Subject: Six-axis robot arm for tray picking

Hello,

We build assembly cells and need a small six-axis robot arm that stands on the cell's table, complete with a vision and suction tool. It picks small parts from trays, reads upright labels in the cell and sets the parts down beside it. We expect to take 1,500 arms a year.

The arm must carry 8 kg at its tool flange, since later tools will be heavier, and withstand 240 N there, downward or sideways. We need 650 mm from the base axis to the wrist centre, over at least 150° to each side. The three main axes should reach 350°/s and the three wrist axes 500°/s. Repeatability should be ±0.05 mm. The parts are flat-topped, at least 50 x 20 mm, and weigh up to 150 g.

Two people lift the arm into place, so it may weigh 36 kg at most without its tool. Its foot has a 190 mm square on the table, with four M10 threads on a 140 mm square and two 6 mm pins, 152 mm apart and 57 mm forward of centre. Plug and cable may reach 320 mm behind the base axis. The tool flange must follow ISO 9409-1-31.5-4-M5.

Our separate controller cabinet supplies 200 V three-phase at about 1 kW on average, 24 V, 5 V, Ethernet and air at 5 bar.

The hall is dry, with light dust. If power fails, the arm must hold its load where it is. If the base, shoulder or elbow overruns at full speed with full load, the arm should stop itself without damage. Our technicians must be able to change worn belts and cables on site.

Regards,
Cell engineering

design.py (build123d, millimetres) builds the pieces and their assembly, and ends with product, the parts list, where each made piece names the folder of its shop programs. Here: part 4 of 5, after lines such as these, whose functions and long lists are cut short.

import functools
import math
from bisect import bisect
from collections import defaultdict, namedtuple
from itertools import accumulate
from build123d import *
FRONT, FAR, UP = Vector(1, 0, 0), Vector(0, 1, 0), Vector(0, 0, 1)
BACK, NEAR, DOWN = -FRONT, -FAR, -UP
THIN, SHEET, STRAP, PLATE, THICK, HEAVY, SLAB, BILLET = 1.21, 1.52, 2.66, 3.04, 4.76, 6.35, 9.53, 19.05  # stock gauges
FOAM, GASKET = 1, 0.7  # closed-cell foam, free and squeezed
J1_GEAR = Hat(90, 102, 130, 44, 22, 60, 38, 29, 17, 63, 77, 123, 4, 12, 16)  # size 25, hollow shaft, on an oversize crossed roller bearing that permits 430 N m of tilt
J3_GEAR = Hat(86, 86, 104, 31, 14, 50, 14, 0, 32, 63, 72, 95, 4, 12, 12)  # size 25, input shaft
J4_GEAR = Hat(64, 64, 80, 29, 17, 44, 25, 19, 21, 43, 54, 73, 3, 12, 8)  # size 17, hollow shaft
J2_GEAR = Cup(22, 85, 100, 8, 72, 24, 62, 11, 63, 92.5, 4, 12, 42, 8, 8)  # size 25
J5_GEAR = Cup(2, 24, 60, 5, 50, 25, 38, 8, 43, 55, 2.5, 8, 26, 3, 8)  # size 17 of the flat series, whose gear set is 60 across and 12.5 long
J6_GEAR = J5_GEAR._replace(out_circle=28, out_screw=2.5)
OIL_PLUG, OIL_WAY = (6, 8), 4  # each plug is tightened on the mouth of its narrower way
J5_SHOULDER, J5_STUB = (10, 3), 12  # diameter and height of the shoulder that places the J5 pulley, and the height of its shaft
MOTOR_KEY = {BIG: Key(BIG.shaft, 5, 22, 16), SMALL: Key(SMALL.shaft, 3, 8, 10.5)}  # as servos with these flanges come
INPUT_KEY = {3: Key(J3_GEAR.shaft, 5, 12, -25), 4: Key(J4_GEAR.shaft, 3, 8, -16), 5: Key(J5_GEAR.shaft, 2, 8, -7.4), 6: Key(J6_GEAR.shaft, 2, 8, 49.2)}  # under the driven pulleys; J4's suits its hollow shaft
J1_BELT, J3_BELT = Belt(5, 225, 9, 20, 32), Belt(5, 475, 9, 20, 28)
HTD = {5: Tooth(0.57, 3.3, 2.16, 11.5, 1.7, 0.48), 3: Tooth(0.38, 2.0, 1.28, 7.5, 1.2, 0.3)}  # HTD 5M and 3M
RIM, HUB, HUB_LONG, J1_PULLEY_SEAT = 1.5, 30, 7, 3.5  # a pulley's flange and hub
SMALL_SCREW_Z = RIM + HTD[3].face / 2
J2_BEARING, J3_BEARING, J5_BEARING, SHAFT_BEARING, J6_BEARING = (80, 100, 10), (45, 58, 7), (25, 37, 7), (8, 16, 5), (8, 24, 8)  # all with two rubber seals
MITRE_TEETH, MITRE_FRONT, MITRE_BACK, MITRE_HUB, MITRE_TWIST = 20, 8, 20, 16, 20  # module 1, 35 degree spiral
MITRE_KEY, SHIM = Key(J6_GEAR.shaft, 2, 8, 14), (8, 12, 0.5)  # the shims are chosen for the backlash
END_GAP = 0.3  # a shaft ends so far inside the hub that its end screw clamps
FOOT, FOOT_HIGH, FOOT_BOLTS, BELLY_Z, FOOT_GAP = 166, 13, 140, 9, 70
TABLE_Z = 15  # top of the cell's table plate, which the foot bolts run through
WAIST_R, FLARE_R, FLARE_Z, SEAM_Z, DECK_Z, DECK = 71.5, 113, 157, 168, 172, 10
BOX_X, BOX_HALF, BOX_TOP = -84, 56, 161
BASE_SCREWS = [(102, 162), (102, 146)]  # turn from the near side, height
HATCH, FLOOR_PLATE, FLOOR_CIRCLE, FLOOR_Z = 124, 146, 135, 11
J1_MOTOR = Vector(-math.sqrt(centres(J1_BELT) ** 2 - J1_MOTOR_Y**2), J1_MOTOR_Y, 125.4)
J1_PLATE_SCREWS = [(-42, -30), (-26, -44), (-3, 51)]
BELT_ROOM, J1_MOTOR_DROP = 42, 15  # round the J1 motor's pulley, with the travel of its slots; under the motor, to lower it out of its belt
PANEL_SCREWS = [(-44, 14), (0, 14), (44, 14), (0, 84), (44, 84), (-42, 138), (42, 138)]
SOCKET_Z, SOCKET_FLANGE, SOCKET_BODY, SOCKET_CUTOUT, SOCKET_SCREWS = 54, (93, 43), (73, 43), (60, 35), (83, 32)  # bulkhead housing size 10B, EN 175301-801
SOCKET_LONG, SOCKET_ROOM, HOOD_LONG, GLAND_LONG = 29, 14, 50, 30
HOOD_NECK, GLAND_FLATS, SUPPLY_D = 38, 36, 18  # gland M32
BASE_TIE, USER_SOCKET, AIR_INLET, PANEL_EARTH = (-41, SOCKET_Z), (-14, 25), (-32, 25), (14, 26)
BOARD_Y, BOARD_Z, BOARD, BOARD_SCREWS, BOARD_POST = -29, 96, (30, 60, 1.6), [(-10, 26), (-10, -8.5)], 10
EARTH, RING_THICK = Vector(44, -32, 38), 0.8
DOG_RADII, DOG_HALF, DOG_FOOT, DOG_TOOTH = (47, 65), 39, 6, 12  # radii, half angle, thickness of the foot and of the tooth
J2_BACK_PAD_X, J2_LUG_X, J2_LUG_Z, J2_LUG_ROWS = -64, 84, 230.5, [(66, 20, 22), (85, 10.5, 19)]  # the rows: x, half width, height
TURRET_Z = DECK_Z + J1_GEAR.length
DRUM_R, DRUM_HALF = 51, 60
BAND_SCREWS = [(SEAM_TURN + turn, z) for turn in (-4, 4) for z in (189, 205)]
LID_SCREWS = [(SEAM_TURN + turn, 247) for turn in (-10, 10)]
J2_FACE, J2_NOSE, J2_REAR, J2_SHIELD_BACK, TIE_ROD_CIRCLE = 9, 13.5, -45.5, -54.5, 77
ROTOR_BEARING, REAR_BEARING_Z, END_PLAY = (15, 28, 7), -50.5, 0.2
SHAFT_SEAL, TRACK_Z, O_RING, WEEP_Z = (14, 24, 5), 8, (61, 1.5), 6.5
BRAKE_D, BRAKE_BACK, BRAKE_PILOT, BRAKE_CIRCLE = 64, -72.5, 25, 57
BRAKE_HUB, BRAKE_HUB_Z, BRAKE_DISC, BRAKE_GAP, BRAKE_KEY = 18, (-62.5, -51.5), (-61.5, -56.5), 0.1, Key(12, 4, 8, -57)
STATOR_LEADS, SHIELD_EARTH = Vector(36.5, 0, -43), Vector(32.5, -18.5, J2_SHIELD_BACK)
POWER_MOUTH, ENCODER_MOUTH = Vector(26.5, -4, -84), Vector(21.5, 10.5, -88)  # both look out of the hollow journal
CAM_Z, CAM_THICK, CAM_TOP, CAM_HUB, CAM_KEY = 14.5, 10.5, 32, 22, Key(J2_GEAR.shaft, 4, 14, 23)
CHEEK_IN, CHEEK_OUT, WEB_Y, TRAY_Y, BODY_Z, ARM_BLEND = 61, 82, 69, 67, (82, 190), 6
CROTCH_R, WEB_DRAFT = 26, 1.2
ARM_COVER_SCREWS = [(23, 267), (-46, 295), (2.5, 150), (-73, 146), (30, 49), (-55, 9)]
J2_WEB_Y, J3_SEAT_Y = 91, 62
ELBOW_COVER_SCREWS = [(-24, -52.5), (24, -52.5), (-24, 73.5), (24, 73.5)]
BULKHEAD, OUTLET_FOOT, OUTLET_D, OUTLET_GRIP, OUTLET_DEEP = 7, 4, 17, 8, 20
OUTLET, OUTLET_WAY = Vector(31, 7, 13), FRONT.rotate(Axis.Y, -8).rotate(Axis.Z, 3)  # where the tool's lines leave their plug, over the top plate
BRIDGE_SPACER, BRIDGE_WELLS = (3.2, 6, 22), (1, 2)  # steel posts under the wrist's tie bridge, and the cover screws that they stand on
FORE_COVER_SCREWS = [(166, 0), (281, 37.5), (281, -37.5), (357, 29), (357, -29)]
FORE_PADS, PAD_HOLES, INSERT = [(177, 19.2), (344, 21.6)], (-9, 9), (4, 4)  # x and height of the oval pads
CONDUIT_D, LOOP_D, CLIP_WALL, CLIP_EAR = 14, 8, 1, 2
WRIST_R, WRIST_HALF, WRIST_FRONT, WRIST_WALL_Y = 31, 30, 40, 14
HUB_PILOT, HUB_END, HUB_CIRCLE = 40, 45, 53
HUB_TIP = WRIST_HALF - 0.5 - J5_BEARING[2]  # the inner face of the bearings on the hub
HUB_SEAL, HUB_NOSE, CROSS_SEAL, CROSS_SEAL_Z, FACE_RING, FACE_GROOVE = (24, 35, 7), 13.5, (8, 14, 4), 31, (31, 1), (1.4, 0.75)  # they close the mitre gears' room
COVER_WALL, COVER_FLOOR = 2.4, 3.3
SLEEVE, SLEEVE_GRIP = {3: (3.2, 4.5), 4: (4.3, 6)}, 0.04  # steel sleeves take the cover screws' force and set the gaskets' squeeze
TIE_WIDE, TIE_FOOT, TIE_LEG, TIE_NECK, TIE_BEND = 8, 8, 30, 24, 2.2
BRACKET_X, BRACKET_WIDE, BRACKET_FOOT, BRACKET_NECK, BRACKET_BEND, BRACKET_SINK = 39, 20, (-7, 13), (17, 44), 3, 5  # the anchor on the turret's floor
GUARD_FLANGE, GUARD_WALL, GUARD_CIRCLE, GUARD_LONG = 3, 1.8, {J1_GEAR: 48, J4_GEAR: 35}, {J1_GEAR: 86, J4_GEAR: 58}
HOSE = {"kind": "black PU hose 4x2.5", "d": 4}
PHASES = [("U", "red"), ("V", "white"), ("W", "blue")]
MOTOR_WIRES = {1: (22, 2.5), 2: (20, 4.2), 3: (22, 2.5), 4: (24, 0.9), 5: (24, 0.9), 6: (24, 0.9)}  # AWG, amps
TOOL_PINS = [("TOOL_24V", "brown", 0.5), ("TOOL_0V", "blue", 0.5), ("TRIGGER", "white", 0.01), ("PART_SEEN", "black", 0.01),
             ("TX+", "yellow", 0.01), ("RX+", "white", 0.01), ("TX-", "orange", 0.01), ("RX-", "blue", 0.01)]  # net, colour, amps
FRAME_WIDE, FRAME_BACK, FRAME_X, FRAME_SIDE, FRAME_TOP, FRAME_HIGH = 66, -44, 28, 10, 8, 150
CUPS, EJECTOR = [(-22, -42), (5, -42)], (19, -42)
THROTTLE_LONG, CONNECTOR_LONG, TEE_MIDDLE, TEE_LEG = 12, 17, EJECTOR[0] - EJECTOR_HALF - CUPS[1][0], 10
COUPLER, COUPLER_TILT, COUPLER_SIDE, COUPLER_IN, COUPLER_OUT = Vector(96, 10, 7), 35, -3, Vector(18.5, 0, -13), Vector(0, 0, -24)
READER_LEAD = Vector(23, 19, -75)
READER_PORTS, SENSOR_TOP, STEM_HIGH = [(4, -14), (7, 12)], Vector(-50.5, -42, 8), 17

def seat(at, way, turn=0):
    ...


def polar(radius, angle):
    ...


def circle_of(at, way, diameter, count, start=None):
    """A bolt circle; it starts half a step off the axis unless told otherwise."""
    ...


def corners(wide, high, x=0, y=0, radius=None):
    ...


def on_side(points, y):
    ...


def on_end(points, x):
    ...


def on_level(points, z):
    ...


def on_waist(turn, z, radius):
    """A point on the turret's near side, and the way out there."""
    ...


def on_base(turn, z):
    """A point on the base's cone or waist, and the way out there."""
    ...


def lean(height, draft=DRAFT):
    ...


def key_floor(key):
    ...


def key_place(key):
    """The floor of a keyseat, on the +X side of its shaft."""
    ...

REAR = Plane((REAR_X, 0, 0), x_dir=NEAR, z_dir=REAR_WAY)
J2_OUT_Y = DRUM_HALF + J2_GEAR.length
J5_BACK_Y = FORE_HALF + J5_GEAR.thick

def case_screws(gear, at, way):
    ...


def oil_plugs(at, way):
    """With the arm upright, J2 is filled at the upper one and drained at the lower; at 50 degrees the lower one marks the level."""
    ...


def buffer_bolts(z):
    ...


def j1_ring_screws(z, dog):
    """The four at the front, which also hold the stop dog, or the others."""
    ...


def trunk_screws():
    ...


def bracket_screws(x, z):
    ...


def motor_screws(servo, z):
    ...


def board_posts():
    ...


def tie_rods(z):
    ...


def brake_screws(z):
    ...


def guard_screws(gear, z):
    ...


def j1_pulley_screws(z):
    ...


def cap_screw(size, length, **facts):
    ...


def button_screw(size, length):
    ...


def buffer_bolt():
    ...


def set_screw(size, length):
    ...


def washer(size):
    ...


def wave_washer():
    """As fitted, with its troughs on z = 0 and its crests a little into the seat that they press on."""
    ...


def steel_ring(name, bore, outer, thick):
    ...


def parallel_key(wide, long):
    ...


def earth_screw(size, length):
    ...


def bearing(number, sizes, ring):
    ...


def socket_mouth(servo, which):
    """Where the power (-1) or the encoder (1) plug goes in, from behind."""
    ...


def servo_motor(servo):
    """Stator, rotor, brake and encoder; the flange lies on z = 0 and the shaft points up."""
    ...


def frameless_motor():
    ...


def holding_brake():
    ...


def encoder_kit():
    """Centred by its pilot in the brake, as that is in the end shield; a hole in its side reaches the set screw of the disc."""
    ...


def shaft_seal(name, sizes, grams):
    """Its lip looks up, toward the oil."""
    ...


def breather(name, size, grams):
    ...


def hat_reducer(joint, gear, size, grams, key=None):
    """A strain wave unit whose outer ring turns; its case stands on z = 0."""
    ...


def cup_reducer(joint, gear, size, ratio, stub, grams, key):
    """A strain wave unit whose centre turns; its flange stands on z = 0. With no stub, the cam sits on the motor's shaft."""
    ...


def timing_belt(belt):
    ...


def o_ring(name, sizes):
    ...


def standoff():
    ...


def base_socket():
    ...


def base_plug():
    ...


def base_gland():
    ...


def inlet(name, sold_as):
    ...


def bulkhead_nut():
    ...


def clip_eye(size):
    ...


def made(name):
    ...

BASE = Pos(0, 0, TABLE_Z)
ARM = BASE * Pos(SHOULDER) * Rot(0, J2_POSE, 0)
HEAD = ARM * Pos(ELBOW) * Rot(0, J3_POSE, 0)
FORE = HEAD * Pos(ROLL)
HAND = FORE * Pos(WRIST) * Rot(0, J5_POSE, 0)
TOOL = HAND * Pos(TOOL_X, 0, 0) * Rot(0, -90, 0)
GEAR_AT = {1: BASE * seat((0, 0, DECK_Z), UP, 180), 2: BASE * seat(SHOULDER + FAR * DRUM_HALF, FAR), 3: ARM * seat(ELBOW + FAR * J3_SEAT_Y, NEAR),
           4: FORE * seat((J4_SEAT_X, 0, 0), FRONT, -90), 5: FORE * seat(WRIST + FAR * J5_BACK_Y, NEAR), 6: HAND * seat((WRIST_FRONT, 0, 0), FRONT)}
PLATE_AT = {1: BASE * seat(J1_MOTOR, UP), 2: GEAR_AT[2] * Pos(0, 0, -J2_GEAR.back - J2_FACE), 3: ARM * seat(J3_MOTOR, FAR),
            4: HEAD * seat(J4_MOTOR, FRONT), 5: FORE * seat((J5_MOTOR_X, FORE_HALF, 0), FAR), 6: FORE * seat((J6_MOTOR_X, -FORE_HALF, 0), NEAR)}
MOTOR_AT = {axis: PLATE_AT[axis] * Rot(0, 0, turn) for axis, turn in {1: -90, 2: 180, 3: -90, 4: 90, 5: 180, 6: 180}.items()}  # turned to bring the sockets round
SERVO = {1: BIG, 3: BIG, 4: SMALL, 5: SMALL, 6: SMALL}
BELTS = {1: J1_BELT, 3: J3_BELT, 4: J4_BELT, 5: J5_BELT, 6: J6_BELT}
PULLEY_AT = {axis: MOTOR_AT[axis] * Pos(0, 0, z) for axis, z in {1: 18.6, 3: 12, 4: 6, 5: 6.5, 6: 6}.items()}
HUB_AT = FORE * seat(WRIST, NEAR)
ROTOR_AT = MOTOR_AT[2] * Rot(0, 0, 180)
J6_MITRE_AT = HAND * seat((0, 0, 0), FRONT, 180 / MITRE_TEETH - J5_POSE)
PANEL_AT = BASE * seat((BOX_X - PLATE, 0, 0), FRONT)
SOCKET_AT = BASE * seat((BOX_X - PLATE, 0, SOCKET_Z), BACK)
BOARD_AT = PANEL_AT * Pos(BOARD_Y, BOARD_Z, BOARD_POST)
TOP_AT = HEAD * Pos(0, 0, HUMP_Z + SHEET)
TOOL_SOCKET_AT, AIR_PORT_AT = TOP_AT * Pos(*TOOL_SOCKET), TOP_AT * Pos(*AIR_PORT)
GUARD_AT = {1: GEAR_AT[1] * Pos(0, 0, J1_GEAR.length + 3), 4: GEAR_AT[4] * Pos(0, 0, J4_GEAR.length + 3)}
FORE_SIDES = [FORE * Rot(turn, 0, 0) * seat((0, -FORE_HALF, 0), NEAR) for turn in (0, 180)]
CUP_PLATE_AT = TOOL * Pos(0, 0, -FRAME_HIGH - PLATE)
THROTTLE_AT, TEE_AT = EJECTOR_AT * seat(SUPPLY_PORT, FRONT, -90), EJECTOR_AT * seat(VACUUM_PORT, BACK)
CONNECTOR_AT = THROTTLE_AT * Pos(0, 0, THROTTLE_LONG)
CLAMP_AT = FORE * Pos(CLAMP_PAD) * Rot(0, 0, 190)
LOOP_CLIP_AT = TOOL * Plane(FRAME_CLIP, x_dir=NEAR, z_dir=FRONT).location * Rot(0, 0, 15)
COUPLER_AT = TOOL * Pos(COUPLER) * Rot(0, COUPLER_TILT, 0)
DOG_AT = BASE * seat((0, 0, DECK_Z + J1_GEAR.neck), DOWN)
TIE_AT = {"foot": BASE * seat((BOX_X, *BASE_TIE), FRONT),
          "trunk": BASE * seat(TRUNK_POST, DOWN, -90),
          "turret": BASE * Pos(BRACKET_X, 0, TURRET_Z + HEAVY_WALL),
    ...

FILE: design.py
def j2_pads_at():
    """Under the arm's web, for the turret's back, and on the turret's lug, for the web's dimple."""
    back = seat((J2_BACK_PAD_X, 0, BODY_Z[0] + lean(CHEEK_IN - CROTCH_R, WEB_DRAFT)), DOWN.rotate(Axis.X, -WEB_DRAFT))
    (root, _, root_high), (tip, _, tip_high) = J2_LUG_ROWS
    slope = (root_high - tip_high) / 2 / (tip - root)
    front = Pos(J2_LUG_X, 0, J2_LUG_Z + tip_high / 2 + slope * (tip - J2_LUG_X)) * Rot(0, math.degrees(math.atan(slope)), 0) * Rot(90, 0, 0)
    return ARM * back, BASE * front


def belt_plane(axis):
    """The middle of a belt, on the driven shaft, with X toward the motor."""
    motor = Plane(PULLEY_AT[axis]).offset(RIM + HTD[BELTS[axis].pitch].face / 2)
    shaft = (HUB_AT if axis == 6 else GEAR_AT[axis]).position
    centre = shaft + motor.z_dir * (motor.origin - shaft).dot(motor.z_dir)
    return Plane(centre, x_dir=motor.origin - centre, z_dir=motor.z_dir)


def driven_at(axis):
    """The driven pulley has its flange on the other edge of the belt, and its set screw between the spans."""
    plane = belt_plane(axis).offset(RIM + HTD[BELTS[axis].pitch].face / 2)
    return Plane(plane.origin, x_dir=plane.x_dir, z_dir=-plane.z_dir).location


def input_at(axis):
    """The driven shaft."""
    shaft = Plane(HUB_AT if axis == 6 else GEAR_AT[axis])
    return Plane(shaft.origin, x_dir=belt_plane(axis).x_dir, z_dir=shaft.z_dir).location


def each(link, points, way=UP):
    return [link * seat(p, way) for p in points]


def on_key(place, key, z, length):
    """A set screw whose tip bears on a key."""
    return place * seat((key_floor(key) + key.wide + length, 0, z), FRONT)


NAMES, PLACES, BODIES = defaultdict(list), {}, defaultdict(list)


def fit(role, body, part, places):
    """Copies of a part, entered under their role and their moving body."""
    places = places if isinstance(places, list) else [places]
    for place in places:
        name = f"{part.label}-{sum(n.rpartition('-')[0] == part.label for n in PLACES) + 1}"
        NAMES[role].append(name)
        BODIES[body].append(name)
        PLACES[name] = place
    return [place * part for place in places]


def fit_key(role, body, key, shaft):
    return fit(role, body, parallel_key(key.wide, key.long), shaft * key_place(key))


CARRIER = {1: "base", 2: "turret", 3: "lower arm", 4: "elbow", 5: "forearm", 6: "forearm"}
COVERS = [("near cover", 0), ("far cover", 0), ("elbow cover", 0), ("forearm covers", 0), ("forearm covers", 1)]


def motors(axes, name):
    return [copy for n in axes for copy in fit(f"J{n} motor", f"J{n} rotor" if name == "rotor" else CARRIER[n], servo_motor(SERVO[n])[name], MOTOR_AT[n])]


def motor_bolts(axes, screw):
    return [copy for n in axes for copy in fit(f"J{n} motor screws", CARRIER[n], screw, each(PLATE_AT[n], motor_screws(SERVO[n], -SERVO[n].ear), DOWN))]


def motor_pulleys(axes, name):
    return [copy for n in axes for copy in fit(f"J{n} motor pulley", f"J{n} rotor", made(name), PULLEY_AT[n])]


def motor_keys(axes):
    return [copy for n in axes for copy in fit_key(f"J{n} motor key", f"J{n} rotor", MOTOR_KEY[SERVO[n]], MOTOR_AT[n])]


def motor_set_screws(axes, size, length, z):
    return [copy for n in axes for copy in fit(f"J{n} motor set screw", f"J{n} rotor", set_screw(size, length), on_key(PULLEY_AT[n], MOTOR_KEY[SERVO[n]], z, length))]


def on_mitres(role, part, place):
    """The same part on the shafts of both mitre gears."""
    return [*fit(f"cross gear {role}", "cross shaft", part, input_at(6) * place), *fit(f"J6 gear {role}", "J6 input", part, J6_MITRE_AT * place)]


def point(place, at=(0, 0, 0)):
    return [round(v, 3) for v in (place * Pos(at)).position]


def heading(place, way=UP):
    return [round(v, 6) for v in (place * Pos(way)).position - place.position]


def one(role):
    return NAMES[role][0]


# ======== Order of assembly


def put(role, place=None, way=UP, travel=80):
    step = {"put": [role] if role.startswith("@") else NAMES[role]}
    return step if place is None else {**step, "from": heading(place, way), "travel": travel}


def drive_in(*roles, travel=60):
    """Screws, pins and plates come along their own axes."""
    steps = []
    for role in roles:
        ways = defaultdict(list)
        for name in NAMES[role]:
            ways[tuple(heading(PLACES[name]))].append(name)
        steps += [{"put": names, "from": way, "travel": travel} for way, names in ways.items()]
    return steps


def group(name, *steps):
    return {"group": name, "steps": list(steps)}


def motor_group(n):
    fittings = [f"J{n} motor {name}" for name in ("key", "plate", "screws", "pulley", "set screw")]
    return group(f"J{n} drive", put(f"J{n} motor"), *drive_in(*fittings, travel=110))


def steered(role, place, *moves):
    """Its way out, in several straight moves."""
    return {**put(role), "path": [heading(place, move) for move in moves]}


def belt_on(n):
    """The belt goes over the motor's pulley, and the driven pulley into its loop; the motor is then drawn back along its slots and screwed tight."""
    return [put(f"@J{n} drive", PLATE_AT[n], UP, 130), *drive_in(f"J{n} plate washers", f"J{n} plate screws"), steered(f"J{n} key", driven_at(n), (4, 0, 0), (0, 0, -40)),
            put(f"J{n} belt", PLATE_AT[n]), put(f"J{n} pulley", PLATE_AT[n]), steered(f"J{n} set screw", driven_at(n), (16, 0, 0), (0, 0, -40))]


def cover_on(role, k=0):
    """A cover gets its sleeves and inserts on the bench."""
    cover = NAMES[role][k]
    fittings = [{"put": names, "from": heading(PLACES[cover], way), "travel": 20} for way, names in zip((DOWN, UP), cover_fittings(role, k)) if names]
    return [group(f"fitted {cover}", {"put": [cover]}, *fittings), put(f"@fitted {cover}", PLACES[cover])]


def cover_fittings(role, k):
    """The sleeves and the inserts of one cover."""
    return [names[k * len(names) // len(NAMES[role]) : (k + 1) * len(names) // len(NAMES[role])] for names in (NAMES[f"{role} sleeves"], NAMES[f"{role} inserts"])]


def mitre_on(gear, place):
    return [put(f"{gear} shim", place, DOWN), *drive_in(f"{gear} key"), put(gear, place, DOWN), *drive_in(f"{gear} washer", f"{gear} screw")]


def assembly_order():
    return [
        *[motor_group(n) for n in BELTS],
        put("base"),
        *drive_in("J1 buffer", "J1 buffer washers", "J1 buffer bolts", "base screws"),
        *drive_in("trunk tie", "trunk tie screws", travel=90),
        group("J1 unit", put("J1 reducer"), put("J1 guard", GUARD_AT[1], UP, 100), *drive_in("J1 guard screws", travel=100)),
        group("turret", put("turret"), steered("turret tie", BASE, (0, 0, 2), (-BRACKET_X, 0, 0), (0, 0, -130)), *drive_in("turret tie screws", travel=90),
              put("@J1 unit", BASE, DOWN, 100), *drive_in("J1 ring screws", "J1 dog", "J1 dog screws", travel=90), put("band", BASE, DOWN, 100), *drive_in("band screws")),
        put("@turret", BASE, UP),
        *drive_in("J1 case screws", travel=190),
        group("J1 loop", put("J1 pulley"), put("J1 belt", BASE, DOWN), *drive_in("J1 pulley flange")),
        steered("@J1 loop", BASE, (0, 0, -32), (16, -6, 0), (0, 0, -150)),
        *drive_in("J1 pulley screws", travel=190),
        steered("@J1 drive", BASE, (0, 0, -J1_MOTOR_DROP), (5.4, -2, 0), (0, 0, -9.5), (22, -4.6, 0), (0, 0, -160)),  # its pulley rises into the hanging belt, which a finger guides through the window
        *drive_in("J1 plate washers", "J1 plate screws", travel=160),
        group("connector plate", put("connector plate"), put("board posts", BASE, BACK),
              *drive_in("board", "board screws", "base tie", "base tie screw", "base socket", "socket screws", "user socket", "air inlet", "inlet nuts", "plate earth screw")),
        put("@connector plate", BASE, BACK),  # the trunk is now drawn up through J1, coiled, and tied through the empty drum
        *drive_in("connector plate screws", "earth screw", "floor plate", "floor screws"),
        group("J2 rotor", put("J2 shaft"), put("J2 magnets", MOTOR_AT[2], DOWN, 100), put("front rotor bearing", MOTOR_AT[2]), put("rear rotor bearing", MOTOR_AT[2], DOWN),
              *drive_in("J2 brake key"), put("J2 brake hub", MOTOR_AT[2], DOWN)),
        group("J2 motor", put("J2 housing"), *drive_in("J2 seal", "J2 O-ring"), *[put(role, MOTOR_AT[2], DOWN, 100) for role in ("J2 stator", "@J2 rotor", "J2 wave washer", "J2 shield", "J2 brake")],
              *drive_in("J2 brake screws", "J2 earth screw"), put("J2 encoder", MOTOR_AT[2], DOWN),
              *drive_in("J2 encoder screws", "J2 disc screw", "J2 cam key", "J2 cam", "J2 cam washer", "J2 cam screw")),
        group("J2 drive", put("J2 reducer"), put("@J2 motor", BASE, NEAR), *drive_in("J2 tie rods", travel=110)),
        put("@J2 drive", BASE, FAR, 160),
        *drive_in("J2 flange screws"),
        put("J2 bearing", BASE, NEAR),
        put("J2 front pad", BASE, Vector(1, 0, 1).normalized(), 30),
        group("lower arm", put("lower arm"), *drive_in("J2 back pad")),
        put("@lower arm", BASE, FAR, 170),
        *drive_in("J2 output screws", "arm plugs", "breather", "oil plugs"),  # J2 gets its gear oil before the upper plug
        group("J4 unit", put("J4 reducer"), put("J4 guard", GUARD_AT[4]), *drive_in("J4 key", "J4 pulley", "J4 set screw", "J4 guard screws", travel=80)),
        group("cross shaft", put("cross shaft"), put("inner shaft bearing", HUB_AT), *mitre_on("cross gear", HUB_AT)),
        group("wrist hub", put("wrist hub"), put("cross seal", HUB_AT), put("outer shaft bearing", HUB_AT), put("J5 bearing", HUB_AT, DOWN), put("@cross shaft", HUB_AT, DOWN)),
        group("J5 unit", put("J5 reducer"), *drive_in("J5 O-ring")),
        group("pinned flange", put("tool flange"), put("J6 pin", HAND, BACK)),
        group("J6 unit", put("J6 reducer"), *drive_in("J6 O-ring"), *[put(role, HAND, BACK) for role in ("J6 spacer shim", "J6 spacer", "J6 bearing")],
              *mitre_on("J6 gear", J6_MITRE_AT), put("@pinned flange", HAND, FRONT), *drive_in("J6 output screws")),
        group("forearm", put("forearm"), steered("forearm tie", FORE, (0, -8, -6), (20, 0, 0), (0, -70, 0)), *drive_in("forearm tie screw"),
              put("sleeve", FORE, BACK), put("collar", FORE, BACK), *drive_in("neck screws"), put("@J4 unit", FORE, BACK), *drive_in("J4 ring screws"),
              put("wrist", FORE, FRONT), put("@J5 unit", FORE, FAR), *drive_in("J5 flange screws", "J5 output screws", travel=70),
              put("hub seal", FORE, NEAR), put("@wrist hub", FORE, NEAR), *drive_in("hub screws"),
              {**steered("@J6 unit", HAND, (4, 0, 0), (70, 0, 0)), "lead": 108, "at": point(HAND)},  # the spiral teeth turn into mesh
              *drive_in("J6 flange screws", "grease plugs")),
        group("upper arm", put("elbow"), put("J3 bearing", HEAD, NEAR), put("J3 reducer", HEAD, FAR), *drive_in("J3 ring screws"), put("@forearm", HEAD, FRONT), *drive_in("J4 case screws", travel=140),
              steered("J4 belt", HEAD, (-15, 0, 0), (0, -3, -6), (-110, 0, 0)), put("@J4 drive", HEAD, BACK, 130), *drive_in("J4 plate washers", "J4 plate screws", "elbow ties", "elbow tie screws", travel=120)),
        put("@upper arm", BASE, NEAR, 200),
        *drive_in("J3 case screws"),
        group("support", put("support"), put("stop block", BASE, FAR), *drive_in("stop block washers", "stop block screws", "J3 pads", "tongues", "tongue screws")),
        put("@support", BASE, NEAR),
        *drive_in("J3 housing", "support screws", "J3 housing screws"),
        *belt_on(3),  # its leads reach out of the far cheek, where it is plugged before it goes in
        *belt_on(5),  # the harness is tied in the forearm before these two motors fill it
        *belt_on(6),
        group("top plate", put("top plate"), *drive_in("tool socket", "bulkhead nuts")),
        put("@top plate", HEAD),  # piped while it is held above the elbow
        *drive_in("top plate screws", "eye"),
        put("turret plate", BASE, NEAR),
        *drive_in("turret plate screws", "near gasket", "elbow gasket", "forearm gaskets"),
        put("far gasket", BASE, FAR),
        *[step for cover in COVERS for step in cover_on(*cover)],
        *drive_in("arm cover screws", "elbow cover screws", "forearm cover screws", "insert plugs"),
        *[{"put": [name], "path": [[0, 0, 40], [*point(PLACES[name])[:2], 0]]} for name in NAMES["foot washers"] + NAMES["foot bolts"]],
        *drive_in("base plug", "clamp", "clamp screws", "bridge posts", "wrist tie", "bridge screws"),
        group("ejector", put("ejector"), *drive_in("hose tee", "silencer", "throttle", "hose connector")),
        group("cup plate", put("cup plate"), *[put(f"cup {k}", TOOL, DOWN) for k in range(len(CUPS))], *drive_in("cup nuts"), put("@ejector", TOOL), *drive_in("ejector screw")),
        group("tool", put("frame top"), *drive_in("tool adapter", "adapter screws", "tool dowel"), put("frame side", TOOL, FRONT), *drive_in("frame screws"),
              put("sensor bracket", TOOL, BACK), *drive_in("bracket screws"), put("sensor", TOOL, BACK), *drive_in("sensor screws")),
        put("@tool", TOOL, DOWN),
        *drive_in("tool screws"),
        put("reader", TOOL, NEAR),
        *drive_in("reader screws"),
        put("@cup plate", TOOL, DOWN),
        *drive_in("cup plate screws", "loop clip", "loop clip screw"),
        put("coupler", TOOL, FRONT),
    ]


# ======== Wiring
# Every rail comes from the controller's cabinet through the base plug; its stop circuit cuts the amplifiers and lets the brakes close.
#   200 V three-phase, one amplifier to each motor, each with its earth: J2 4.2 A (8 A peak) on AWG20, J1 and J3 2.5 A (6 A peak) on AWG22, J4 to J6 0.9 A (3 A peak) on AWG24
#   24 V, one output to each brake: 0.3 A on AWG26, with a common return
#   5 V to the encoders, 0.1 A each on AWG26, and a screened RS-485 pair to each; 3.6 V from the backup board's cell while the cabinet is off
#   through a socket of their own: 24 V 0.5 A, a screened Ethernet quad, a trigger and an input to the tool socket, for the reader and the sensor
#   through the air inlet: 5 bar to the ejector, switched by a valve in the cabinet, which also holds the fuses of all rails
# All that shares the bundle with the motors' phases is insulated for 600 V. The Ethernet screen goes on through the shells of its sockets.
# Plug pairs part the wiring in the base and under the elbow's cover, so each length is changed alone, and the J1 and J4 belts come off over its plugs.
# Over J1 and J4 the wires are coiled round the axis, and lie loose and greased, so that each twists on its own.


def end(on, by, place, at=(0, 0, 0), out=UP, **more):
    return {"on": on, "by": by, "at": point(place, at), "out": heading(place, out), **more}


def fork(place, at, along):
    """A breakout."""
    return {"at": point(place, at), "along": heading(place, Vector(along).normalized())}


def led(place, *points):
    return [point(place, p) for p in points]


def tied(name, copy, bundle, **more):
    """A cable tie round the bundle and the neck of an angle, a bracket or a tongue."""
    necks = {"Tie angle": ((TIE_FOOT + bundle / 2, 0, TIE_NECK), UP), "Tie bracket": ((BRACKET_FOOT[1] - PLATE - bundle / 2, *BRACKET_NECK), NEAR)}
    at, along = necks.get(copy.rpartition("-")[0], ((TIE_NECK, 0, STRAP + bundle / 2), FRONT))
    return {name: {"tie": copy, **fork(TIE_AT[name], at, along), **more}}


def braided(*via):
    return {"via": list(via), "cover": "braid"}


def coil(place, start, step, rows):
    """Points (radius, height) round the Z axis of place, step degrees apart."""
    return led(place, *[(*polar(radius, start + k * step), z) for k, (radius, z) in enumerate(rows)])


Pair = namedtuple("Pair", "plug inner outer body link at way row")
PAIRS = {"motors": Pair("Micro-Fit 2x10", "Inlet", "Arm", "base", BASE, (-4, -36, 74), FRONT, UP),
         "signals": Pair("DF11 2x12", "Inlet", "Arm", "base", BASE, (-4, -34, 42), FRONT, UP),
         "lines": Pair("DF11 2x5", "User leads", "Arm", "base", BASE, (-20, -12, 22), FRONT, FAR),
         "top": Pair("DF11 2x5", "Arm", "Tool leads", "elbow", HEAD, (-40, -2, 60), FRONT, FAR),
         "J5 power": Pair("Nano-Fit 2x3", "Arm", "Wrist", "elbow", HEAD, (-70, 0, -2), FAR, UP),
         "J6 power": Pair("Nano-Fit 2x3", "Arm", "Wrist", "elbow", HEAD, (-82, 0, -8), FAR, UP),
         "J5 encoder": Pair("DF11 2x4", "Arm", "Wrist", "elbow", HEAD, (-68, 0, -20), FAR, UP),
         "J6 encoder": Pair("DF11 2x4", "Arm", "Wrist", "elbow", HEAD, (-78, 0, -30), FAR, UP)}


def halves(harness):
    """Its halves of the plug pairs."""
    ends = {}
    for name, pair in PAIRS.items():
        for own, other, out in ((pair.inner, pair.outer, -pair.way), (pair.outer, pair.inner, pair.way)):
            if own == harness:
                ends[name] = {"by": pair.plug, "mates": f"{other}.{name}", "body": pair.body, "at": point(pair.link, pair.at), "out": heading(pair.link, out), "row": heading(pair.link, pair.row),
                              "keyed": "by its size and a coloured marker", "after": one("connector plate" if pair.body == "base" else "top plate")}
    return ends


def wire(gauge, colour):
    return f"AWG{gauge} PTFE flex 600 V {colour}"


BATTERY = [("VBAT", wire(26, "orange"), 0.001), ("GND", wire(26, "grey"), 0.001)]


def motor_plugs(n):
    sockets = [(f"J{n} motor", socket_mouth(SERVO[n], which)) for which in (-1, 1)] if n in SERVO else [("J2 brake", POWER_MOUTH), ("J2 encoder", ENCODER_MOUTH)]
    later = {"after": one({2: "J2 flange screws", 4: "J4 plate screws"}[n])} if n in (2, 4) else {}
    return {f"{name}{n}": end(one(role), plug, MOTOR_AT[n], mouth, DOWN, row=heading(MOTOR_AT[n], FAR), keyed="by the length of its branch", **later)
            for (name, plug), (role, mouth) in zip((("power", "Micro-Fit 2x3"), ("encoder", "DF11 2x4")), sockets)}


def motor_wires(n, sources, power, encoder):
    """Ten wires from their sources: phases, earth and brake to one plug, the encoder's supply and battery to the other."""
    gauge, amps = MOTOR_WIRES[n]
    rows = [*[(f"J{n}_{net}", wire(gauge, colour), amps) for net, colour in PHASES], ("PE", wire(gauge, "green-yellow")), (f"J{n}_BRAKE", wire(26, "yellow"), 0.3), ("BRAKE_0V", wire(26, "brown"), 0.3),
            ("5V", wire(26, "red"), 0.1), ("0V", wire(26, "black"), 0.1), *BATTERY]
    pins = [f"{power}.{pin}" for pin in range(1, 7)] + [f"{encoder}.{pin}" for pin in (1, 2, 5, 6)]
    return [[net, source, pin, *size] for (net, *size), source, pin in zip(rows, sources, pins)]


def data_cable(n, first, second, first_pins=(3, 4, 7), second_pins=(3, 4, 7)):
    rows = [(f"J{n}_DATA+", "blue", 0.05), (f"J{n}_DATA-", "violet", 0.05), ("SCREEN", "screen", 0)]
    cores = [[net, str(a), str(b), *size] for (net, *size), a, b in zip(rows, first_pins, second_pins)]
    return {"kind": "2x0.14 screened twisted PTFE robot cable 600 V", "d": 2.2, "from": first, "to": second, "cores": cores}


def data_pins(n, before=0):
    """Of an encoder's pair and its screen, in the signal plug."""
    return [before + pin for pin in (11 + 2 * n, 12 + 2 * n, (n + 1) // 2)]


def user_lines(first, second, screen=(("SHELL", "screen", 0),)):
    """A quad for the tool's supply and signals, and a screened one for its Ethernet; the screen has a pin where the plugs have no shell."""
    cores = [[net, str(pin), str(pin), colour, amps] for pin, (net, colour, amps) in enumerate([*TOOL_PINS, *screen], 1)]
    return [{"kind": f"4x0.14 {kind} PTFE robot cable 600 V", "d": d, "from": first, "to": second, "cores": own} for kind, d, own in (("twisted", 2, cores[:4]), ("screened twisted", 2.6, cores[4:]))]


def j2_leads():
    """From the stator and the end shield's earth screw to the socket on the brake."""
    place = MOTOR_AT[2]
    ends = {"stator": end(one("J2 stator"), "lead", place, STATOR_LEADS, DOWN, row=heading(place, FAR), pitch=2),
            "earth": end(one("J2 shield"), "ring M3", place, SHIELD_EARTH, Vector(0.37, 0.93, 0).normalized(), row=heading(place, DOWN)),
            "socket": end(one("J2 brake"), "solder", place, POWER_MOUTH + (4.5, 0, 8), FRONT, row=heading(place, FAR), pitch=2)}
    gauge, amps = MOTOR_WIRES[2]
    wires = [[f"J2_{net}", f"stator.{pin}", f"socket.{pin}", wire(gauge, colour), amps] for pin, (net, colour) in enumerate(PHASES, 1)]
    wires.append(["PE", "earth.1", "socket.4", wire(gauge, "green-yellow")])
    runs = [["stator", 22, "fork", 17, "socket"], ["earth", 14, "fork"]]
    return {"name": "J2 leads", "after": NAMES["J2 brake screws"][-1], "ends": ends, "holds": {"fork": fork(place, (38, -1, -65), DOWN)}, "runs": runs, "wires": wires}


SHARED = [("BRAKE_0V", "brown", 1.8), ("5V", "red", 0.6), ("0V", "black", 0.6)]  # on pins 10 to 12 of the signal plug


def inlet_harness():
    """The base socket's contacts 1 to 18 are the phases, and 43 is its earth. Its 19 to 42 are pins 1 to 24 of the signal plug: three for screens, six brakes, three shared, twelve for data."""
    ends = {"base": end(one("connector plate"), "heavy-duty 43", SOCKET_AT, (0, 0, SOCKET_ROOM), DOWN, drawn=one("base socket"), amps=10),
            "earth": end(one("base"), "ring M4", BASE, EARTH, BACK, row=heading(BASE, DOWN)),
            "plate": end(one("connector plate"), "ring M4", BASE, (BOX_X, *PANEL_EARTH), NEAR, row=heading(BASE, FRONT)),
            "splice": {"by": "splice", **fork(BASE, (0, -52, 58), FRONT)}, **halves("Inlet")}
    wires = [["PE", "base.43", "splice.1", wire(16, "green-yellow")], *[["PE", "splice.1", pin, wire(18, "green-yellow")] for pin in ("earth.1", "plate.1", "motors.19")],
             *[[net, f"base.{18 + pin}", f"signals.{pin}", wire(22, colour), amps] for pin, (net, colour, amps) in enumerate(SHARED, 10)]]
    for n, (gauge, amps) in MOTOR_WIRES.items():
        wires += [[f"J{n}_{net}", f"base.{pin}", f"motors.{pin}", wire(gauge, colour), amps] for pin, (net, colour) in enumerate(PHASES, 3 * n - 2)]
        wires.append([f"J{n}_BRAKE", f"base.{21 + n}", f"signals.{3 + n}", wire(26, "yellow"), 0.3])
    holds = {**tied("foot", one("base tie"), 11), "fork": fork(BASE, (-48, -27.5, SOCKET_Z), FRONT)}
    runs = [braided("base", 52, "foot", 12, "fork"), ["fork", 45, "motors"], ["fork", 45, "signals"], ["fork", 60, "splice"],
            ["fork", 125, *led(BASE, (-30, -20, 42), (-2, 4, 28), (16, -20, 30)), "earth"],  # it lets the connector plate come 45 mm off
            ["fork", 80, *led(BASE, (-58, -16, 40), (-72, -6, 30)), "plate"]]
    cables = [data_cable(n, "base", "signals", data_pins(n, 18), data_pins(n)) for n in MOTOR_WIRES]
    return {"name": "Inlet", "after": one("connector plate"), "ends": ends, "holds": holds, "runs": runs, "wires": wires, "cables": cables}


def socket_leads(name, role, place, nuts, pair, *run):
    """Soldered to a socket on the bench."""
    ends = {"socket": end(one(role), "solder", place, DOWN * BULKHEAD, DOWN, row=heading(BASE, FAR), pitch=1), **halves(name)}
    return {"name": name, "after": NAMES[nuts][-1], "ends": ends, "runs": [["socket", *run, pair]], "cables": user_lines("socket", pair)}

def arm_harness():
    ends = {"inlet": end(one("air inlet"), "fitting", PLACES[one("air inlet")], DOWN * BULKHEAD, DOWN), "air": end(one("tool socket"), "fitting", AIR_PORT_AT, DOWN * BULKHEAD, DOWN),
            "splices": {"by": "splice", **fork(BASE, (8, -50, 28), BACK)}, "upper splices": {"by": "splice", "body": "elbow", **fork(HEAD, (-60, -34, -10), DOWN)},
            "cell": {"board": one("board"), "ref": "J1"}, **halves("Arm")}

    def feeds(n):
        """Earth, brake return, encoder supply and battery; the three small motors share the fourth set."""
        return [*[f"splices.{pin}" for pin in range(1, 5)], f"cell.{2 * n - 1}", f"cell.{2 * n}"]

    upper = [f"upper splices.{pin}" for pin in range(1, 7)]
    rails = [("PE", wire(24, "green-yellow")), *[(net, wire(24, colour), amps / 2) for net, colour, amps in SHARED], *BATTERY]
    wires = [["PE", "motors.19", "splices.1", wire(18, "green-yellow")], *[[net, source, pin, *size] for (net, *size), source, pin in zip(rails, feeds(4), upper)],
             *[[net, f"signals.{pin + 8}", f"splices.{pin}", wire(22, colour), amps] for pin, (net, colour, amps) in enumerate(SHARED, 2)]]
    cables = [*user_lines("lines", "top"), {**HOSE, "from": "inlet", "to": "air"}]
    for n, (_, amps) in MOTOR_WIRES.items():
        power, encoder = (f"power{n}", f"encoder{n}") if n < 5 else (f"J{n} power", f"J{n} encoder")
        ends |= motor_plugs(n) if n < 5 else {}
        earth, *others = feeds(n) if n < 4 else upper
        own = motor_wires(n, [*[f"motors.{3 * n - k}" for k in (2, 1, 0)], earth, f"signals.{3 + n}", *others], power, encoder)
        wires += own if n < 4 else own[3:]
        cables.append(data_cable(n, "signals", encoder, data_pins(n)))
        if n > 3:  # on the long way beside the signals, the phases are twisted together
            cores = [[f"J{n}_{net}", str(3 * n - 3 + pin), str(pin), colour, amps] for pin, (net, colour) in enumerate(PHASES, 1)]
            cables.append({"kind": "3x0.2 twisted PTFE robot cable 600 V", "d": 2.1, "from": "motors", "to": power, "cores": cores})
    later = {"after": one("J3 housing screws")}
    holds = {**tied("trunk", one("trunk tie"), 14), **tied("turret", one("turret tie"), 12), **tied("arm low", NAMES["tongues"][0], 11, **later), **tied("arm high", NAMES["tongues"][1], 10, **later),
             **tied("elbow in", NAMES["elbow ties"][0], 10, **later),
             "fork1": fork(BASE, (50, -4, 55), FAR), "fork2": fork(BASE, (43, -3, 270), NEAR), "fork3": fork(ARM, (-34, -84.7, 122), UP),
             "fork4": fork(HEAD, (-50, -31, 22), BACK), "fork top": fork(HEAD, (-64, -20, 51), (0.4, 0.6, 0.7))}
    runs = [
        ["fork1", 24, "trunk", 560, *led(BASE, (42, 38, 59), (22, 38, 66), (7, 18, 78), (1, 3, 100), (0, 0, 125), (0, 0, 215)),
         *coil(BASE, 67, -45, [(6, 240), (18, 254), (32, 258), *[(46, 260 + 1.5 * k) for k in range(6)]]), "turret"],
        braided("turret", 20, "fork2", 215, *led(BASE, (39, -32, 282), (35, -52, 298), (35, -78, 307), (32, -91, 326)), *led(ARM, (-22, -90, 50)), "arm low", 22, "fork3", 63, "arm high",
                243, *led(ARM, (-26, -90, 235), (-8, -91, 285), (0, -72, 309)), *led(HEAD, (-3, -46, 4), (-17, -33, 16)), "elbow in", 10, "fork4"),
        ["fork1", 65, "motors"], ["fork1", 65, "signals"], ["fork1", 75, "splices"],
        ["fork1", 90, *led(BASE, (34, -20, 36), (10, -14, 22)), "lines"],
        ["fork1", 160, *led(BASE, (34, -22, 32), (0, -24, 18), (-40, -36, 20)), "inlet"],
        ["fork1", 130, *led(BASE, (26, -18, 52), (-10, -10, 44), (-40, -13, 44)), "power1"],
        ["fork1", 115, *led(BASE, (26, -20, 55), (-5, -16, 50), (-28, -16, 50)), "encoder1"],
        ["fork1", 150, *led(BASE, (30, -22, 70), (10, -26, 100), (-30, -40, 104)), "cell"],
        ["fork2", 115, *led(BASE, (30, -32, 286), (14, -52, 308), (12, -68, 316)), "power2"],
        ["fork2", 130, *led(BASE, (30, -32, 286), (16, -52, 308), (12, -72, 320)), "encoder2"],
        ["fork3", 200, *led(ARM, (-31, -68, 140), (-24, -40, 120), (-8, -38, 128), (-14, -38, 162), (-29, -10, 171)), "power3"],
        ["fork3", 200, *led(ARM, (-38, -68, 140), (-46, -40, 120), (-62, -38, 128), (-56, -38, 162), (-41, -10, 171)), "encoder3"],
        ["fork4", 82, *led(HEAD, (-66, -14, 16), (-58, 2, 12)), "power4"],
        ["fork4", 68, *led(HEAD, (-62, -20, 15), (-52, -9, 11)), "encoder4"],
        ["fork4", 42, "upper splices"],
        ["fork4", 44, *led(HEAD, (-66, -27, 34)), "fork top", 32, "top"],
        ["fork top", 125, *led(HEAD, (-36, -18, 64), (-2, -20, 56), (16, -6, 56)), "air"],  # its loop lets the top plate come 45 mm off
        *[["fork4", length, name] for name, length in zip(halves("Wrist"), (45, 60, 60, 75))],
    ]
    return {"name": "Arm", "after": one("connector plate"), "ends": ends, "holds": holds, "runs": runs, "wires": wires, "cables": cables}


def wrist_harness():
    """Coiled and tied in the forearm on the bench; its four plugs pass the J4 guard tube one by one."""
    ends, wires, cables = halves("Wrist"), [], []
    for n in (5, 6):
        ends |= motor_plugs(n)
        wires += motor_wires(n, [f"J{n} power.{pin}" for pin in range(1, 7)] + [f"J{n} encoder.{pin}" for pin in (1, 2, 5, 6)], f"power{n}", f"encoder{n}")
        cables.append(data_cable(n, f"J{n} encoder", f"encoder{n}"))
    holds = {**tied("elbow out", NAMES["elbow ties"][1], 6.5, after=one("elbow tie screws")), **tied("forearm", one("forearm tie"), 6.5),
             "fork": fork(HEAD, (-50, 5.7, 35), BACK), "fork5": fork(TIE_AT["forearm"], (TIE_FOOT + 3.25, 0, TIE_NECK + 8), UP), "fork6": fork(FORE, (218, 4, 28), (1, 1, 0))}
    turns = [(5, 96), (15, 104), *[(21, 110 + 6 * k) for k in range(10)]]
    runs = [
        *[["fork", length, *led(HEAD, (-68, 24, 18)), name] for name, length in zip(halves("Wrist"), (65, 75, 75, 95))],
        ["fork", 10, "elbow out", 430, *led(FORE, (-10, 5, 0), (24, 0, 0), (82, 0, 0)), *coil(FORE * seat((0, 0, 0), FRONT), 90, 60, turns), "forearm", 8, "fork5"],
        ["fork5", 55, *led(FORE, (176, -26, 10), (184, -30, -2)), "power5"],
        ["fork5", 50, *led(FORE, (173, -24, 17), (179, -31, 12), (185, -24, 8)), "encoder5"],
        braided("fork5", 70, *led(FORE, (182, -21, 23), (198, -17, 28)), "fork6"),
        ["fork6", 66, *led(FORE, (236, 29, 18)), "power6"],
        ["fork6", 72, *led(FORE, (236, 26, 20)), "encoder6"],
    ]
    return {"name": "Wrist", "after": one("forearm tie screw"), "ends": ends, "holds": holds, "runs": runs, "wires": wires, "cables": cables}


def tool_lines():
    """The cell's lines from the elbow to the tool: in a conduit over J4, then as one wrapped service loop, which is held at both ends.
    The loop has the slack for all of J5 and J6, and is clipped low on the frame, so that it winds clear of the forearm"""
    ends = {"outlet": end(one("tool socket"), "mould", TOP_AT, OUTLET - OUTLET_WAY * OUTLET_DEEP, OUTLET_WAY),
            "coupler": end(one("coupler"), "M12 8", COUPLER_AT, COUPLER_IN, DOWN, drawn=NAMES["coupler"][1]),
            "ejector": end(one("hose connector"), "fitting", CONNECTOR_AT, UP * CONNECTOR_LONG)}
    holds = {"mouth": {"by": one("tool socket"), **fork(TOP_AT, OUTLET - OUTLET_WAY * OUTLET_GRIP / 2, OUTLET_WAY)},
             "clamp": {"by": one("clamp"), **fork(CLAMP_AT, clip_eye(CONDUIT_D), BACK)}, **tied("wrist", one("wrist tie"), LOOP_D),
             "frame": {"by": one("loop clip"), **fork(LOOP_CLIP_AT, clip_eye(LOOP_D), FRONT)}, "fork": fork(LOOP_CLIP_AT, clip_eye(LOOP_D) + FRONT * 12, FRONT)}
    runs = [["outlet", 16, "mouth"],
            {"via": ["mouth", 330, *led(HEAD, (75, 30, 104), (113, 75, 96), (160, 75, 88), (213, 25, 88)), "clamp"], "cover": "conduit 10"},
            {"via": ["clamp", 143, *led(FORE, (268, 10, 51), (266, 40, 48), (264, 60, 38), (270, 70, 16), (288, 71, 1)),
                     "wrist", 605, *led(TOOL, (-20, 85, 82), (15, 135, 45), (45, 205, 0), (62, 255, -70), (60, 215, -140), (50, 130, -150)), "frame", 12, "fork"], "cover": "spiral"},
            {"via": ["fork", 172, *led(TOOL, (56, 2, -134), (80, 0, -100), (96, 6, -56)), "coupler"], "cover": "spiral"},
            ["fork", 100, *led(TOOL, (46, -2, -142), (58, -12, -118), (76, -26, -108)), "ejector"]]
    return {"name": "Tool lines", "ends": ends, "holds": holds, "runs": runs, "cables": [*user_lines("outlet", "coupler", screen=()), {**HOSE, "from": "outlet", "to": "ejector"}]}


def reader_lead():
    ends = {"coupler": end(one("coupler"), "M12 8", COUPLER_AT, COUPLER_OUT, DOWN, drawn=one("coupler")),
            "reader": end(one("reader"), "M12 8", TOOL, (READER_PORTS[1][0] + 18, READER_PORTS[1][1], -30), FRONT, drawn=NAMES["reader"][-1])}
    cores = [[net, str(pin), str(pin), *size] for pin, (net, *size) in enumerate(TOOL_PINS, 1)]
    return {"name": "Reader lead", "ends": ends, "runs": [["coupler", 63.5, "reader"]], "cables": [{"kind": "8x0.14 screened robot cable", "d": 5.4, "from": "coupler", "to": "reader", "cores": cores}]}


def sensor_lead():
    """The reader's own lead feeds the sensor, and brings its signal back."""
    ends = {"reader": end(one("reader"), "mould", TOOL, READER_LEAD), "sensor": end(one("sensor"), "M8 4", TOOL, SENSOR_TOP, drawn=NAMES["sensor"][1])}
    holds = {"bar": {"tie": one("frame side"), **fork(TOOL, (FRAME_X + 1, FRAME_WIDE / 2 + 2.1, -27), UP)},
             "top": {"by": "tape", "on": one("frame top"), **fork(TOOL, (-22, 30, 2.2), (-1, -0.5, 0))}}
    cores = [[net, str(pin), str(pin), *size] for pin, (net, *size) in zip((1, 3, 4), (TOOL_PINS[k] for k in (0, 1, 3)))]
    runs = [["reader", 52.5, "bar", 66, "top", 118, *led(TOOL, (-44, 6, 24), (-51, -26, 40)), "sensor"]]
    return {"name": "Sensor lead", "ends": ends, "holds": holds, "runs": runs, "cables": [{"kind": "3x0.25 robot cable", "d": 4, "from": "reader", "to": "sensor", "cores": cores}]}


def cup_hose(k, out, length):
    ends = {"tee": end(one("hose tee"), "fitting", TEE_AT, UP * TEE_MIDDLE + out * TEE_LEG, out), "cup": end(one(f"cup {k}"), "fitting", CUP_PLATE_AT, (*CUPS[k], STEM_HIGH))}
    return {"name": f"Cup hose {k + 1}", "ends": ends, "runs": [["tee", length, "cup"]], "cables": [{**HOSE, "from": "tee", "to": "cup"}]}


def supply_cable():
    """The cable to the controller's cabinet, as far as the underside of the table."""
    ends = {"plug": end(one("base socket"), "heavy-duty 43", SOCKET_AT, (0, 0, SOCKET_LONG + HOOD_LONG + GLAND_LONG), drawn=NAMES["base plug"][1], amps=10),
            "cabinet": {"by": "open", "at": point(BASE, (-274, 84, 1 - TABLE_Z)), "out": heading(BASE)}}
    return {"name": "Supply", "ends": ends, "runs": [["plug", 205, *led(BASE, (-238, 5, 64), (-266, 38, 74), (-274, 76, 44)), "cabinet"]],
            "cables": [{"kind": "hybrid servo cable", "d": SUPPLY_D, "from": "plug", "to": "cabinet", "amps": 4.2}]}


if __name__ == "__main__":
    j1 = hat_reducer("J1", J1_GEAR, 25, (1100, 1250, 380))
    j3, j4 = hat_reducer("J3", J3_GEAR, 25, (620, 780, 300), INPUT_KEY[3]), hat_reducer("J4", J4_GEAR, 17, (330, 370, 130), INPUT_KEY[4])
    j2 = cup_reducer("J2", J2_GEAR, 25, 100, 0, (880, 390, 230), CAM_KEY)
    (stator, magnets), (brake, brake_disc, brake_hub), (encoder, encoder_disc) = frameless_motor(), holding_brake(), encoder_kit()
    j5 = cup_reducer("J5", J5_GEAR, 17, 100, J5_STUB, (210, 110, 80), INPUT_KEY[5])
    j6 = cup_reducer("J6", J6_GEAR, 17, 50, WRIST_FRONT - MITRE_FRONT - END_GAP, (210, 110, 90), MITRE_KEY._replace(z=MITRE_KEY.z - WRIST_FRONT))
    j3_output, j5_output = HEAD * seat((0, J3_SEAT_Y, 0), NEAR), HAND * seat((0, J5_BACK_Y, 0), NEAR)
    j2_bearing, j3_bearing = ARM * seat((0, -CHEEK_IN - 1, 0), NEAR), HEAD * seat((0, -CHEEK_IN - 1, 0), NEAR)
    hub_tip, hub_end = HUB_AT * Pos(0, 0, HUB_TIP), HUB_AT * Pos(0, 0, HUB_END - SHAFT_BEARING[2])
    cover_y, frame_face = CHEEK_OUT + GASKET, FRAME_X + FRAME_SIDE
    pad_holes = [place * Pos(x, v, GASKET + top) for place in FORE_SIDES for x, top in FORE_PADS for v in PAD_HOLES]
    arm_wells = {way.Y: each(ARM, on_side(ARM_COVER_SCREWS, way.Y * CHEEK_OUT), way) for way in (NEAR, FAR)}
    elbow_wells, fore_wells = each(HEAD * REAR.location, on_level(ELBOW_COVER_SCREWS, 0)), [p for place in FORE_SIDES for p in each(place, on_level(FORE_COVER_SCREWS, 0))]
    bridge_wells = [fore_wells[len(FORE_COVER_SCREWS) + k] for k in BRIDGE_WELLS]
    sleeves = {size: steel_ring("Compression sleeve", *SLEEVE[size], round(GASKET + COVER_FLOOR)) for size in SLEEVE}
    on_sleeve, in_groove = Pos(0, 0, GASKET + COVER_FLOOR), Pos(0, 0, FACE_RING[1] / 2 - FACE_GROOVE[1])

    assembly = Compound(children=[
        *fit("base", "base", made("Base"), BASE),  # Base
        *fit("foot washers", "base", washer(10), each(BASE, on_level(corners(FOOT_BOLTS, FOOT_BOLTS), FOOT_HIGH))),  # Washer M10
        *fit("foot bolts", "base", cap_screw(10, 30, hosted=True), each(BASE, on_level(corners(FOOT_BOLTS, FOOT_BOLTS), FOOT_HIGH + 2))),  # Screw M10x30
        *fit("J1 buffer", "base", made("J1 buffer ring"), BASE * Pos(0, 0, DECK_Z)),  # J1 buffer ring
        *fit("J1 buffer washers", "base", washer(6), each(BASE, buffer_bolts(DECK_Z + SLAB))),  # Washer M6
        *fit("J1 buffer bolts", "base", buffer_bolt(), each(BASE, buffer_bolts(DECK_Z + SLAB + 1.6))),  # Bolt M6x25
        *fit("base screws", "base", button_screw(3, 5), [BASE * seat(*on_base(*screw)) for screw in BASE_SCREWS]),  # Button screw M3x5
        *fit("earth screw", "base", earth_screw(4, 8), BASE * seat(EARTH + DOWN * RING_THICK, DOWN)),  # Earth screw M4x8
        *fit("floor plate", "base", made("Floor plate"), BASE * seat((0, 0, FLOOR_Z), DOWN)),  # Floor plate
        *fit("floor screws", "base", button_screw(4, 10), each(BASE, circle_of((0, 0, FLOOR_Z - PLATE), DOWN, FLOOR_CIRCLE, 4, 0), DOWN)),  # Button screw M4x10
        *fit("connector plate", "base", made("Connector plate"), PANEL_AT),  # Connector plate
        *fit("connector plate screws", "base", button_screw(4, 10), each(BASE, on_end(PANEL_SCREWS, BOX_X - PLATE), BACK)),  # Button screw M4x10
        *fit("base socket", "base", base_socket(), SOCKET_AT),  # Base socket
        *fit("socket screws", "base", cap_screw(4, 8), each(SOCKET_AT, on_level(corners(*SOCKET_SCREWS), 4))),  # Screw M4x8
        *fit("base plug", "base", base_plug(), SOCKET_AT * Pos(0, 0, SOCKET_LONG)),  # Base plug
        *fit("base plug", "base", base_gland(), SOCKET_AT * Pos(0, 0, SOCKET_LONG + HOOD_LONG)),  # Base gland
        *fit("user socket", "base", inlet("User socket", "8-pole screened bulkhead socket with cap"), BASE * seat((BOX_X - PLATE, *USER_SOCKET), BACK)),  # User socket
        *fit("air inlet", "base", inlet("Air inlet", "push-in bulkhead union for 4 mm hose"), BASE * seat((BOX_X - PLATE, *AIR_INLET), BACK)),  # Air inlet
        *fit("inlet nuts", "base", bulkhead_nut(), each(BASE, on_end([USER_SOCKET, AIR_INLET], BOX_X), FRONT)),  # Bulkhead nut
        *fit("plate earth screw", "base", earth_screw(4, 8), BASE * seat((BOX_X + RING_THICK, *PANEL_EARTH), FRONT)),  # Earth screw M4x8
        *fit("board posts", "base", standoff(), each(PANEL_AT, on_level(board_posts(), 0))),  # Board post
        *fit("board", "base", made("Backup board"), BOARD_AT),  # Backup board
        *fit("board screws", "base", cap_screw(3, 6), each(BOARD_AT, on_level(BOARD_SCREWS, BOARD[2]))),  # Screw M3x6
        *fit("base tie", "base", made("Tie angle"), TIE_AT["foot"]),  # Tie angle
        *fit("base tie screw", "base", button_screw(3, 5), TIE_AT["foot"] * Pos(0, 0, STRAP)),  # Button screw M3x5
        *fit("trunk tie", "base", made("Trunk tongue"), TIE_AT["trunk"]),  # Trunk tongue
        *fit("trunk tie screws", "base", button_screw(3, 8), each(BASE, [p + DOWN * STRAP for p in trunk_screws()], DOWN)),  # Button screw M3x8

        *motors((1, 3), "stator"),  # Servo 400 W stator
        *motors((1, 3), "rotor"),  # Servo 400 W rotor
        *motors((1, 3), "brake"),  # Servo 400 W brake
        *motors((1, 3), "encoder"),  # Servo 400 W encoder
        *motors((4, 5, 6), "stator"),  # Servo 100 W stator
        *motors((4, 5, 6), "rotor"),  # Servo 100 W rotor
        *motors((4, 5, 6), "brake"),  # Servo 100 W brake
        *motors((4, 5, 6), "encoder"),  # Servo 100 W encoder
        *motor_bolts((1, 3), cap_screw(5, 12)),  # Screw M5x12
        *motor_bolts((4, 5, 6), cap_screw(4, 10)),  # Screw M4x10
        *motor_keys((1, 3)),  # Key 5x5x22
        *motor_keys((4, 5, 6)),  # Key 3x3x8
        *motor_pulleys((1, 3), "Motor pulley 5M"),  # Motor pulley 5M
        *motor_pulleys((4, 5, 6), "Motor pulley 3M"),  # Motor pulley 3M
        *motor_set_screws((1, 3), 4, 6, -HUB_LONG / 2),  # Set screw M4x6
        *motor_set_screws((4, 5, 6), 3, 6, SMALL_SCREW_Z),  # Set screw M3x6

        *fit("J1 motor plate", "base", made("J1 motor plate"), PLATE_AT[1]),  # J1 motor plate
        *fit("J1 plate washers", "base", washer(5), each(BASE, on_level(J1_PLATE_SCREWS, J1_MOTOR.Z), DOWN)),  # Washer M5
        *fit("J1 plate screws", "base", cap_screw(5, 16), each(BASE, on_level(J1_PLATE_SCREWS, J1_MOTOR.Z - 1), DOWN)),  # Screw M5x16
        *fit("J1 belt", "base", timing_belt(J1_BELT), belt_plane(1).location),  # Belt 225 5M
        *fit("J1 reducer", "base", j1["case"], GEAR_AT[1]),  # J1 case
        *fit("J1 reducer", "turret", j1["flexspline"], GEAR_AT[1]),  # J1 flexspline
        *fit("J1 reducer", "J1 input", j1["wave generator"], input_at(1)),  # J1 wave generator
        *fit("J1 case screws", "base", cap_screw(4, 16), each(GEAR_AT[1], case_screws(J1_GEAR, (0, 0, -DECK), UP), DOWN)),  # Screw M4x16
        *fit("J1 ring screws", "turret", cap_screw(4, 30), each(DOG_AT, j1_ring_screws(0, False))),  # Screw M4x30
        *fit("J1 dog", "turret", made("J1 stop dog"), DOG_AT),  # J1 stop dog
        *fit("J1 dog screws", "turret", cap_screw(4, 35), each(DOG_AT, j1_ring_screws(DOG_FOOT, True))),  # Screw M4x35
        *fit("J1 pulley", "J1 input", made("J1 pulley"), driven_at(1)),  # J1 pulley
        *fit("J1 pulley flange", "J1 input", made("J1 pulley flange"), driven_at(1) * Pos(0, 0, RIM + HTD[5].face)),  # J1 pulley flange
        *fit("J1 pulley screws", "J1 input", cap_screw(3, 16), each(driven_at(1), j1_pulley_screws(RIM + HTD[5].face + THIN))),  # Screw M3x16
        *fit("J1 guard", "turret", made("J1 guard tube"), GUARD_AT[1] * seat((0, 0, GUARD_FLANGE), DOWN)),  # J1 guard tube
        *fit("turret tie", "turret", made("Tie bracket"), TIE_AT["turret"]),  # Tie bracket
        *fit("turret tie screws", "turret", cap_screw(4, 8), each(BASE, bracket_screws(BRACKET_X, TURRET_Z + BRACKET_SINK), DOWN)),  # Screw M4x8
        *fit("J1 guard screws", "turret", cap_screw(3, 8), each(GUARD_AT[1], guard_screws(J1_GEAR, GUARD_FLANGE))),  # Screw M3x8
        *fit("turret", "turret", made("Turret"), BASE),  # Turret
        *fit("band", "turret", made("Band"), BASE),  # Band
        *fit("band screws", "turret", button_screw(3, 6), [BASE * seat(*on_waist(*screw, WAIST_R)) for screw in BAND_SCREWS]),  # Button screw M3x6
        *fit("turret plate", "turret", made("Turret plate"), BASE),  # Turret plate
        *fit("turret plate screws", "turret", button_screw(5, 8), [BASE * seat(*on_waist(*screw, WAIST_R + SHEET)) for screw in LID_SCREWS]),  # Button screw M5x8

        *fit("J2 reducer", "turret", j2["case"], GEAR_AT[2]),  # J2 case
        *fit("J2 reducer", "lower arm", j2["flexspline"], ARM * seat((0, DRUM_HALF, 0), FAR)),  # J2 flexspline
        *fit("J2 cam", "J2 rotor", j2["wave generator"], ROTOR_AT * Pos(0, 0, J2_GEAR.back + J2_FACE)),  # J2 wave generator
        *fit_key("J2 cam key", "J2 rotor", CAM_KEY, ROTOR_AT),  # Key 4x4x14
        *fit("J2 cam washer", "J2 rotor", steel_ring("End washer", 4.3, 16, 1.5), ROTOR_AT * Pos(0, 0, CAM_TOP)),  # End washer 4.3x16x1.5
        *fit("J2 cam screw", "J2 rotor", cap_screw(4, 10), ROTOR_AT * Pos(0, 0, CAM_TOP + 1.5)),  # Screw M4x10
        *fit("oil plugs", "lower arm", set_screw(*OIL_PLUG), each(ARM, oil_plugs((0, J2_OUT_Y, 0), FAR), FAR)),  # Set screw M6x8
        *fit("breather", "lower arm", breather("Breather", 6, 4), ARM * seat((0, J2_OUT_Y, 0), FAR)),  # Breather
        *fit("J2 housing", "turret", made("J2 motor housing"), MOTOR_AT[2]),  # J2 motor housing
        *fit("J2 O-ring", "turret", o_ring("O ring", O_RING), MOTOR_AT[2] * Pos(0, 0, J2_FACE + 2)),  # O ring
        *fit("J2 seal", "turret", shaft_seal("Shaft seal", SHAFT_SEAL, 3), MOTOR_AT[2] * Pos(0, 0, J2_NOSE - SHAFT_SEAL[2])),  # Shaft seal
        *fit("J2 stator", "turret", stator, MOTOR_AT[2]),  # J2 stator
        *fit("J2 magnets", "J2 rotor", magnets, MOTOR_AT[2]),  # J2 rotor
        *fit("J2 shaft", "J2 rotor", made("J2 motor shaft"), ROTOR_AT),  # J2 motor shaft
        *fit("front rotor bearing", "J2 rotor", bearing(6902, ROTOR_BEARING, "inner"), MOTOR_AT[2]),  # Bearing 6902 inner ring
        *fit("front rotor bearing", "turret", bearing(6902, ROTOR_BEARING, "outer"), MOTOR_AT[2]),  # Bearing 6902 outer ring
        *fit("rear rotor bearing", "J2 rotor", bearing(6902, ROTOR_BEARING, "inner"), MOTOR_AT[2] * Pos(0, 0, REAR_BEARING_Z)),  # Bearing 6902 inner ring
        *fit("rear rotor bearing", "turret", bearing(6902, ROTOR_BEARING, "outer"), MOTOR_AT[2] * Pos(0, 0, REAR_BEARING_Z)),  # Bearing 6902 outer ring
        *fit("J2 wave washer", "turret", wave_washer(), MOTOR_AT[2] * seat((0, 0, REAR_BEARING_Z), DOWN)),  # Wave washer
        *fit("J2 shield", "turret", made("J2 end shield"), MOTOR_AT[2]),  # J2 end shield
        *fit("J2 tie rods", "turret", cap_screw(4, 70), each(MOTOR_AT[2], tie_rods(J2_SHIELD_BACK), DOWN)),  # Screw M4x70
        *fit("J2 brake", "turret", brake, MOTOR_AT[2]),  # J2 brake
        *fit("J2 brake", "J2 rotor", brake_disc, ROTOR_AT),  # J2 brake disc
        *fit("J2 brake hub", "J2 rotor", brake_hub, ROTOR_AT),  # J2 brake hub
        *fit_key("J2 brake key", "J2 rotor", BRAKE_KEY, ROTOR_AT),  # Key 4x4x8
        *fit("J2 earth screw", "turret", earth_screw(3, 6), MOTOR_AT[2] * seat(SHIELD_EARTH + DOWN * RING_THICK, DOWN)),  # Earth screw M3x6
        *fit("J2 brake screws", "turret", cap_screw(3, 25), each(MOTOR_AT[2], brake_screws(BRAKE_BACK), DOWN)),  # Screw M3x25
        *fit("J2 encoder", "turret", encoder, MOTOR_AT[2]),  # J2 encoder
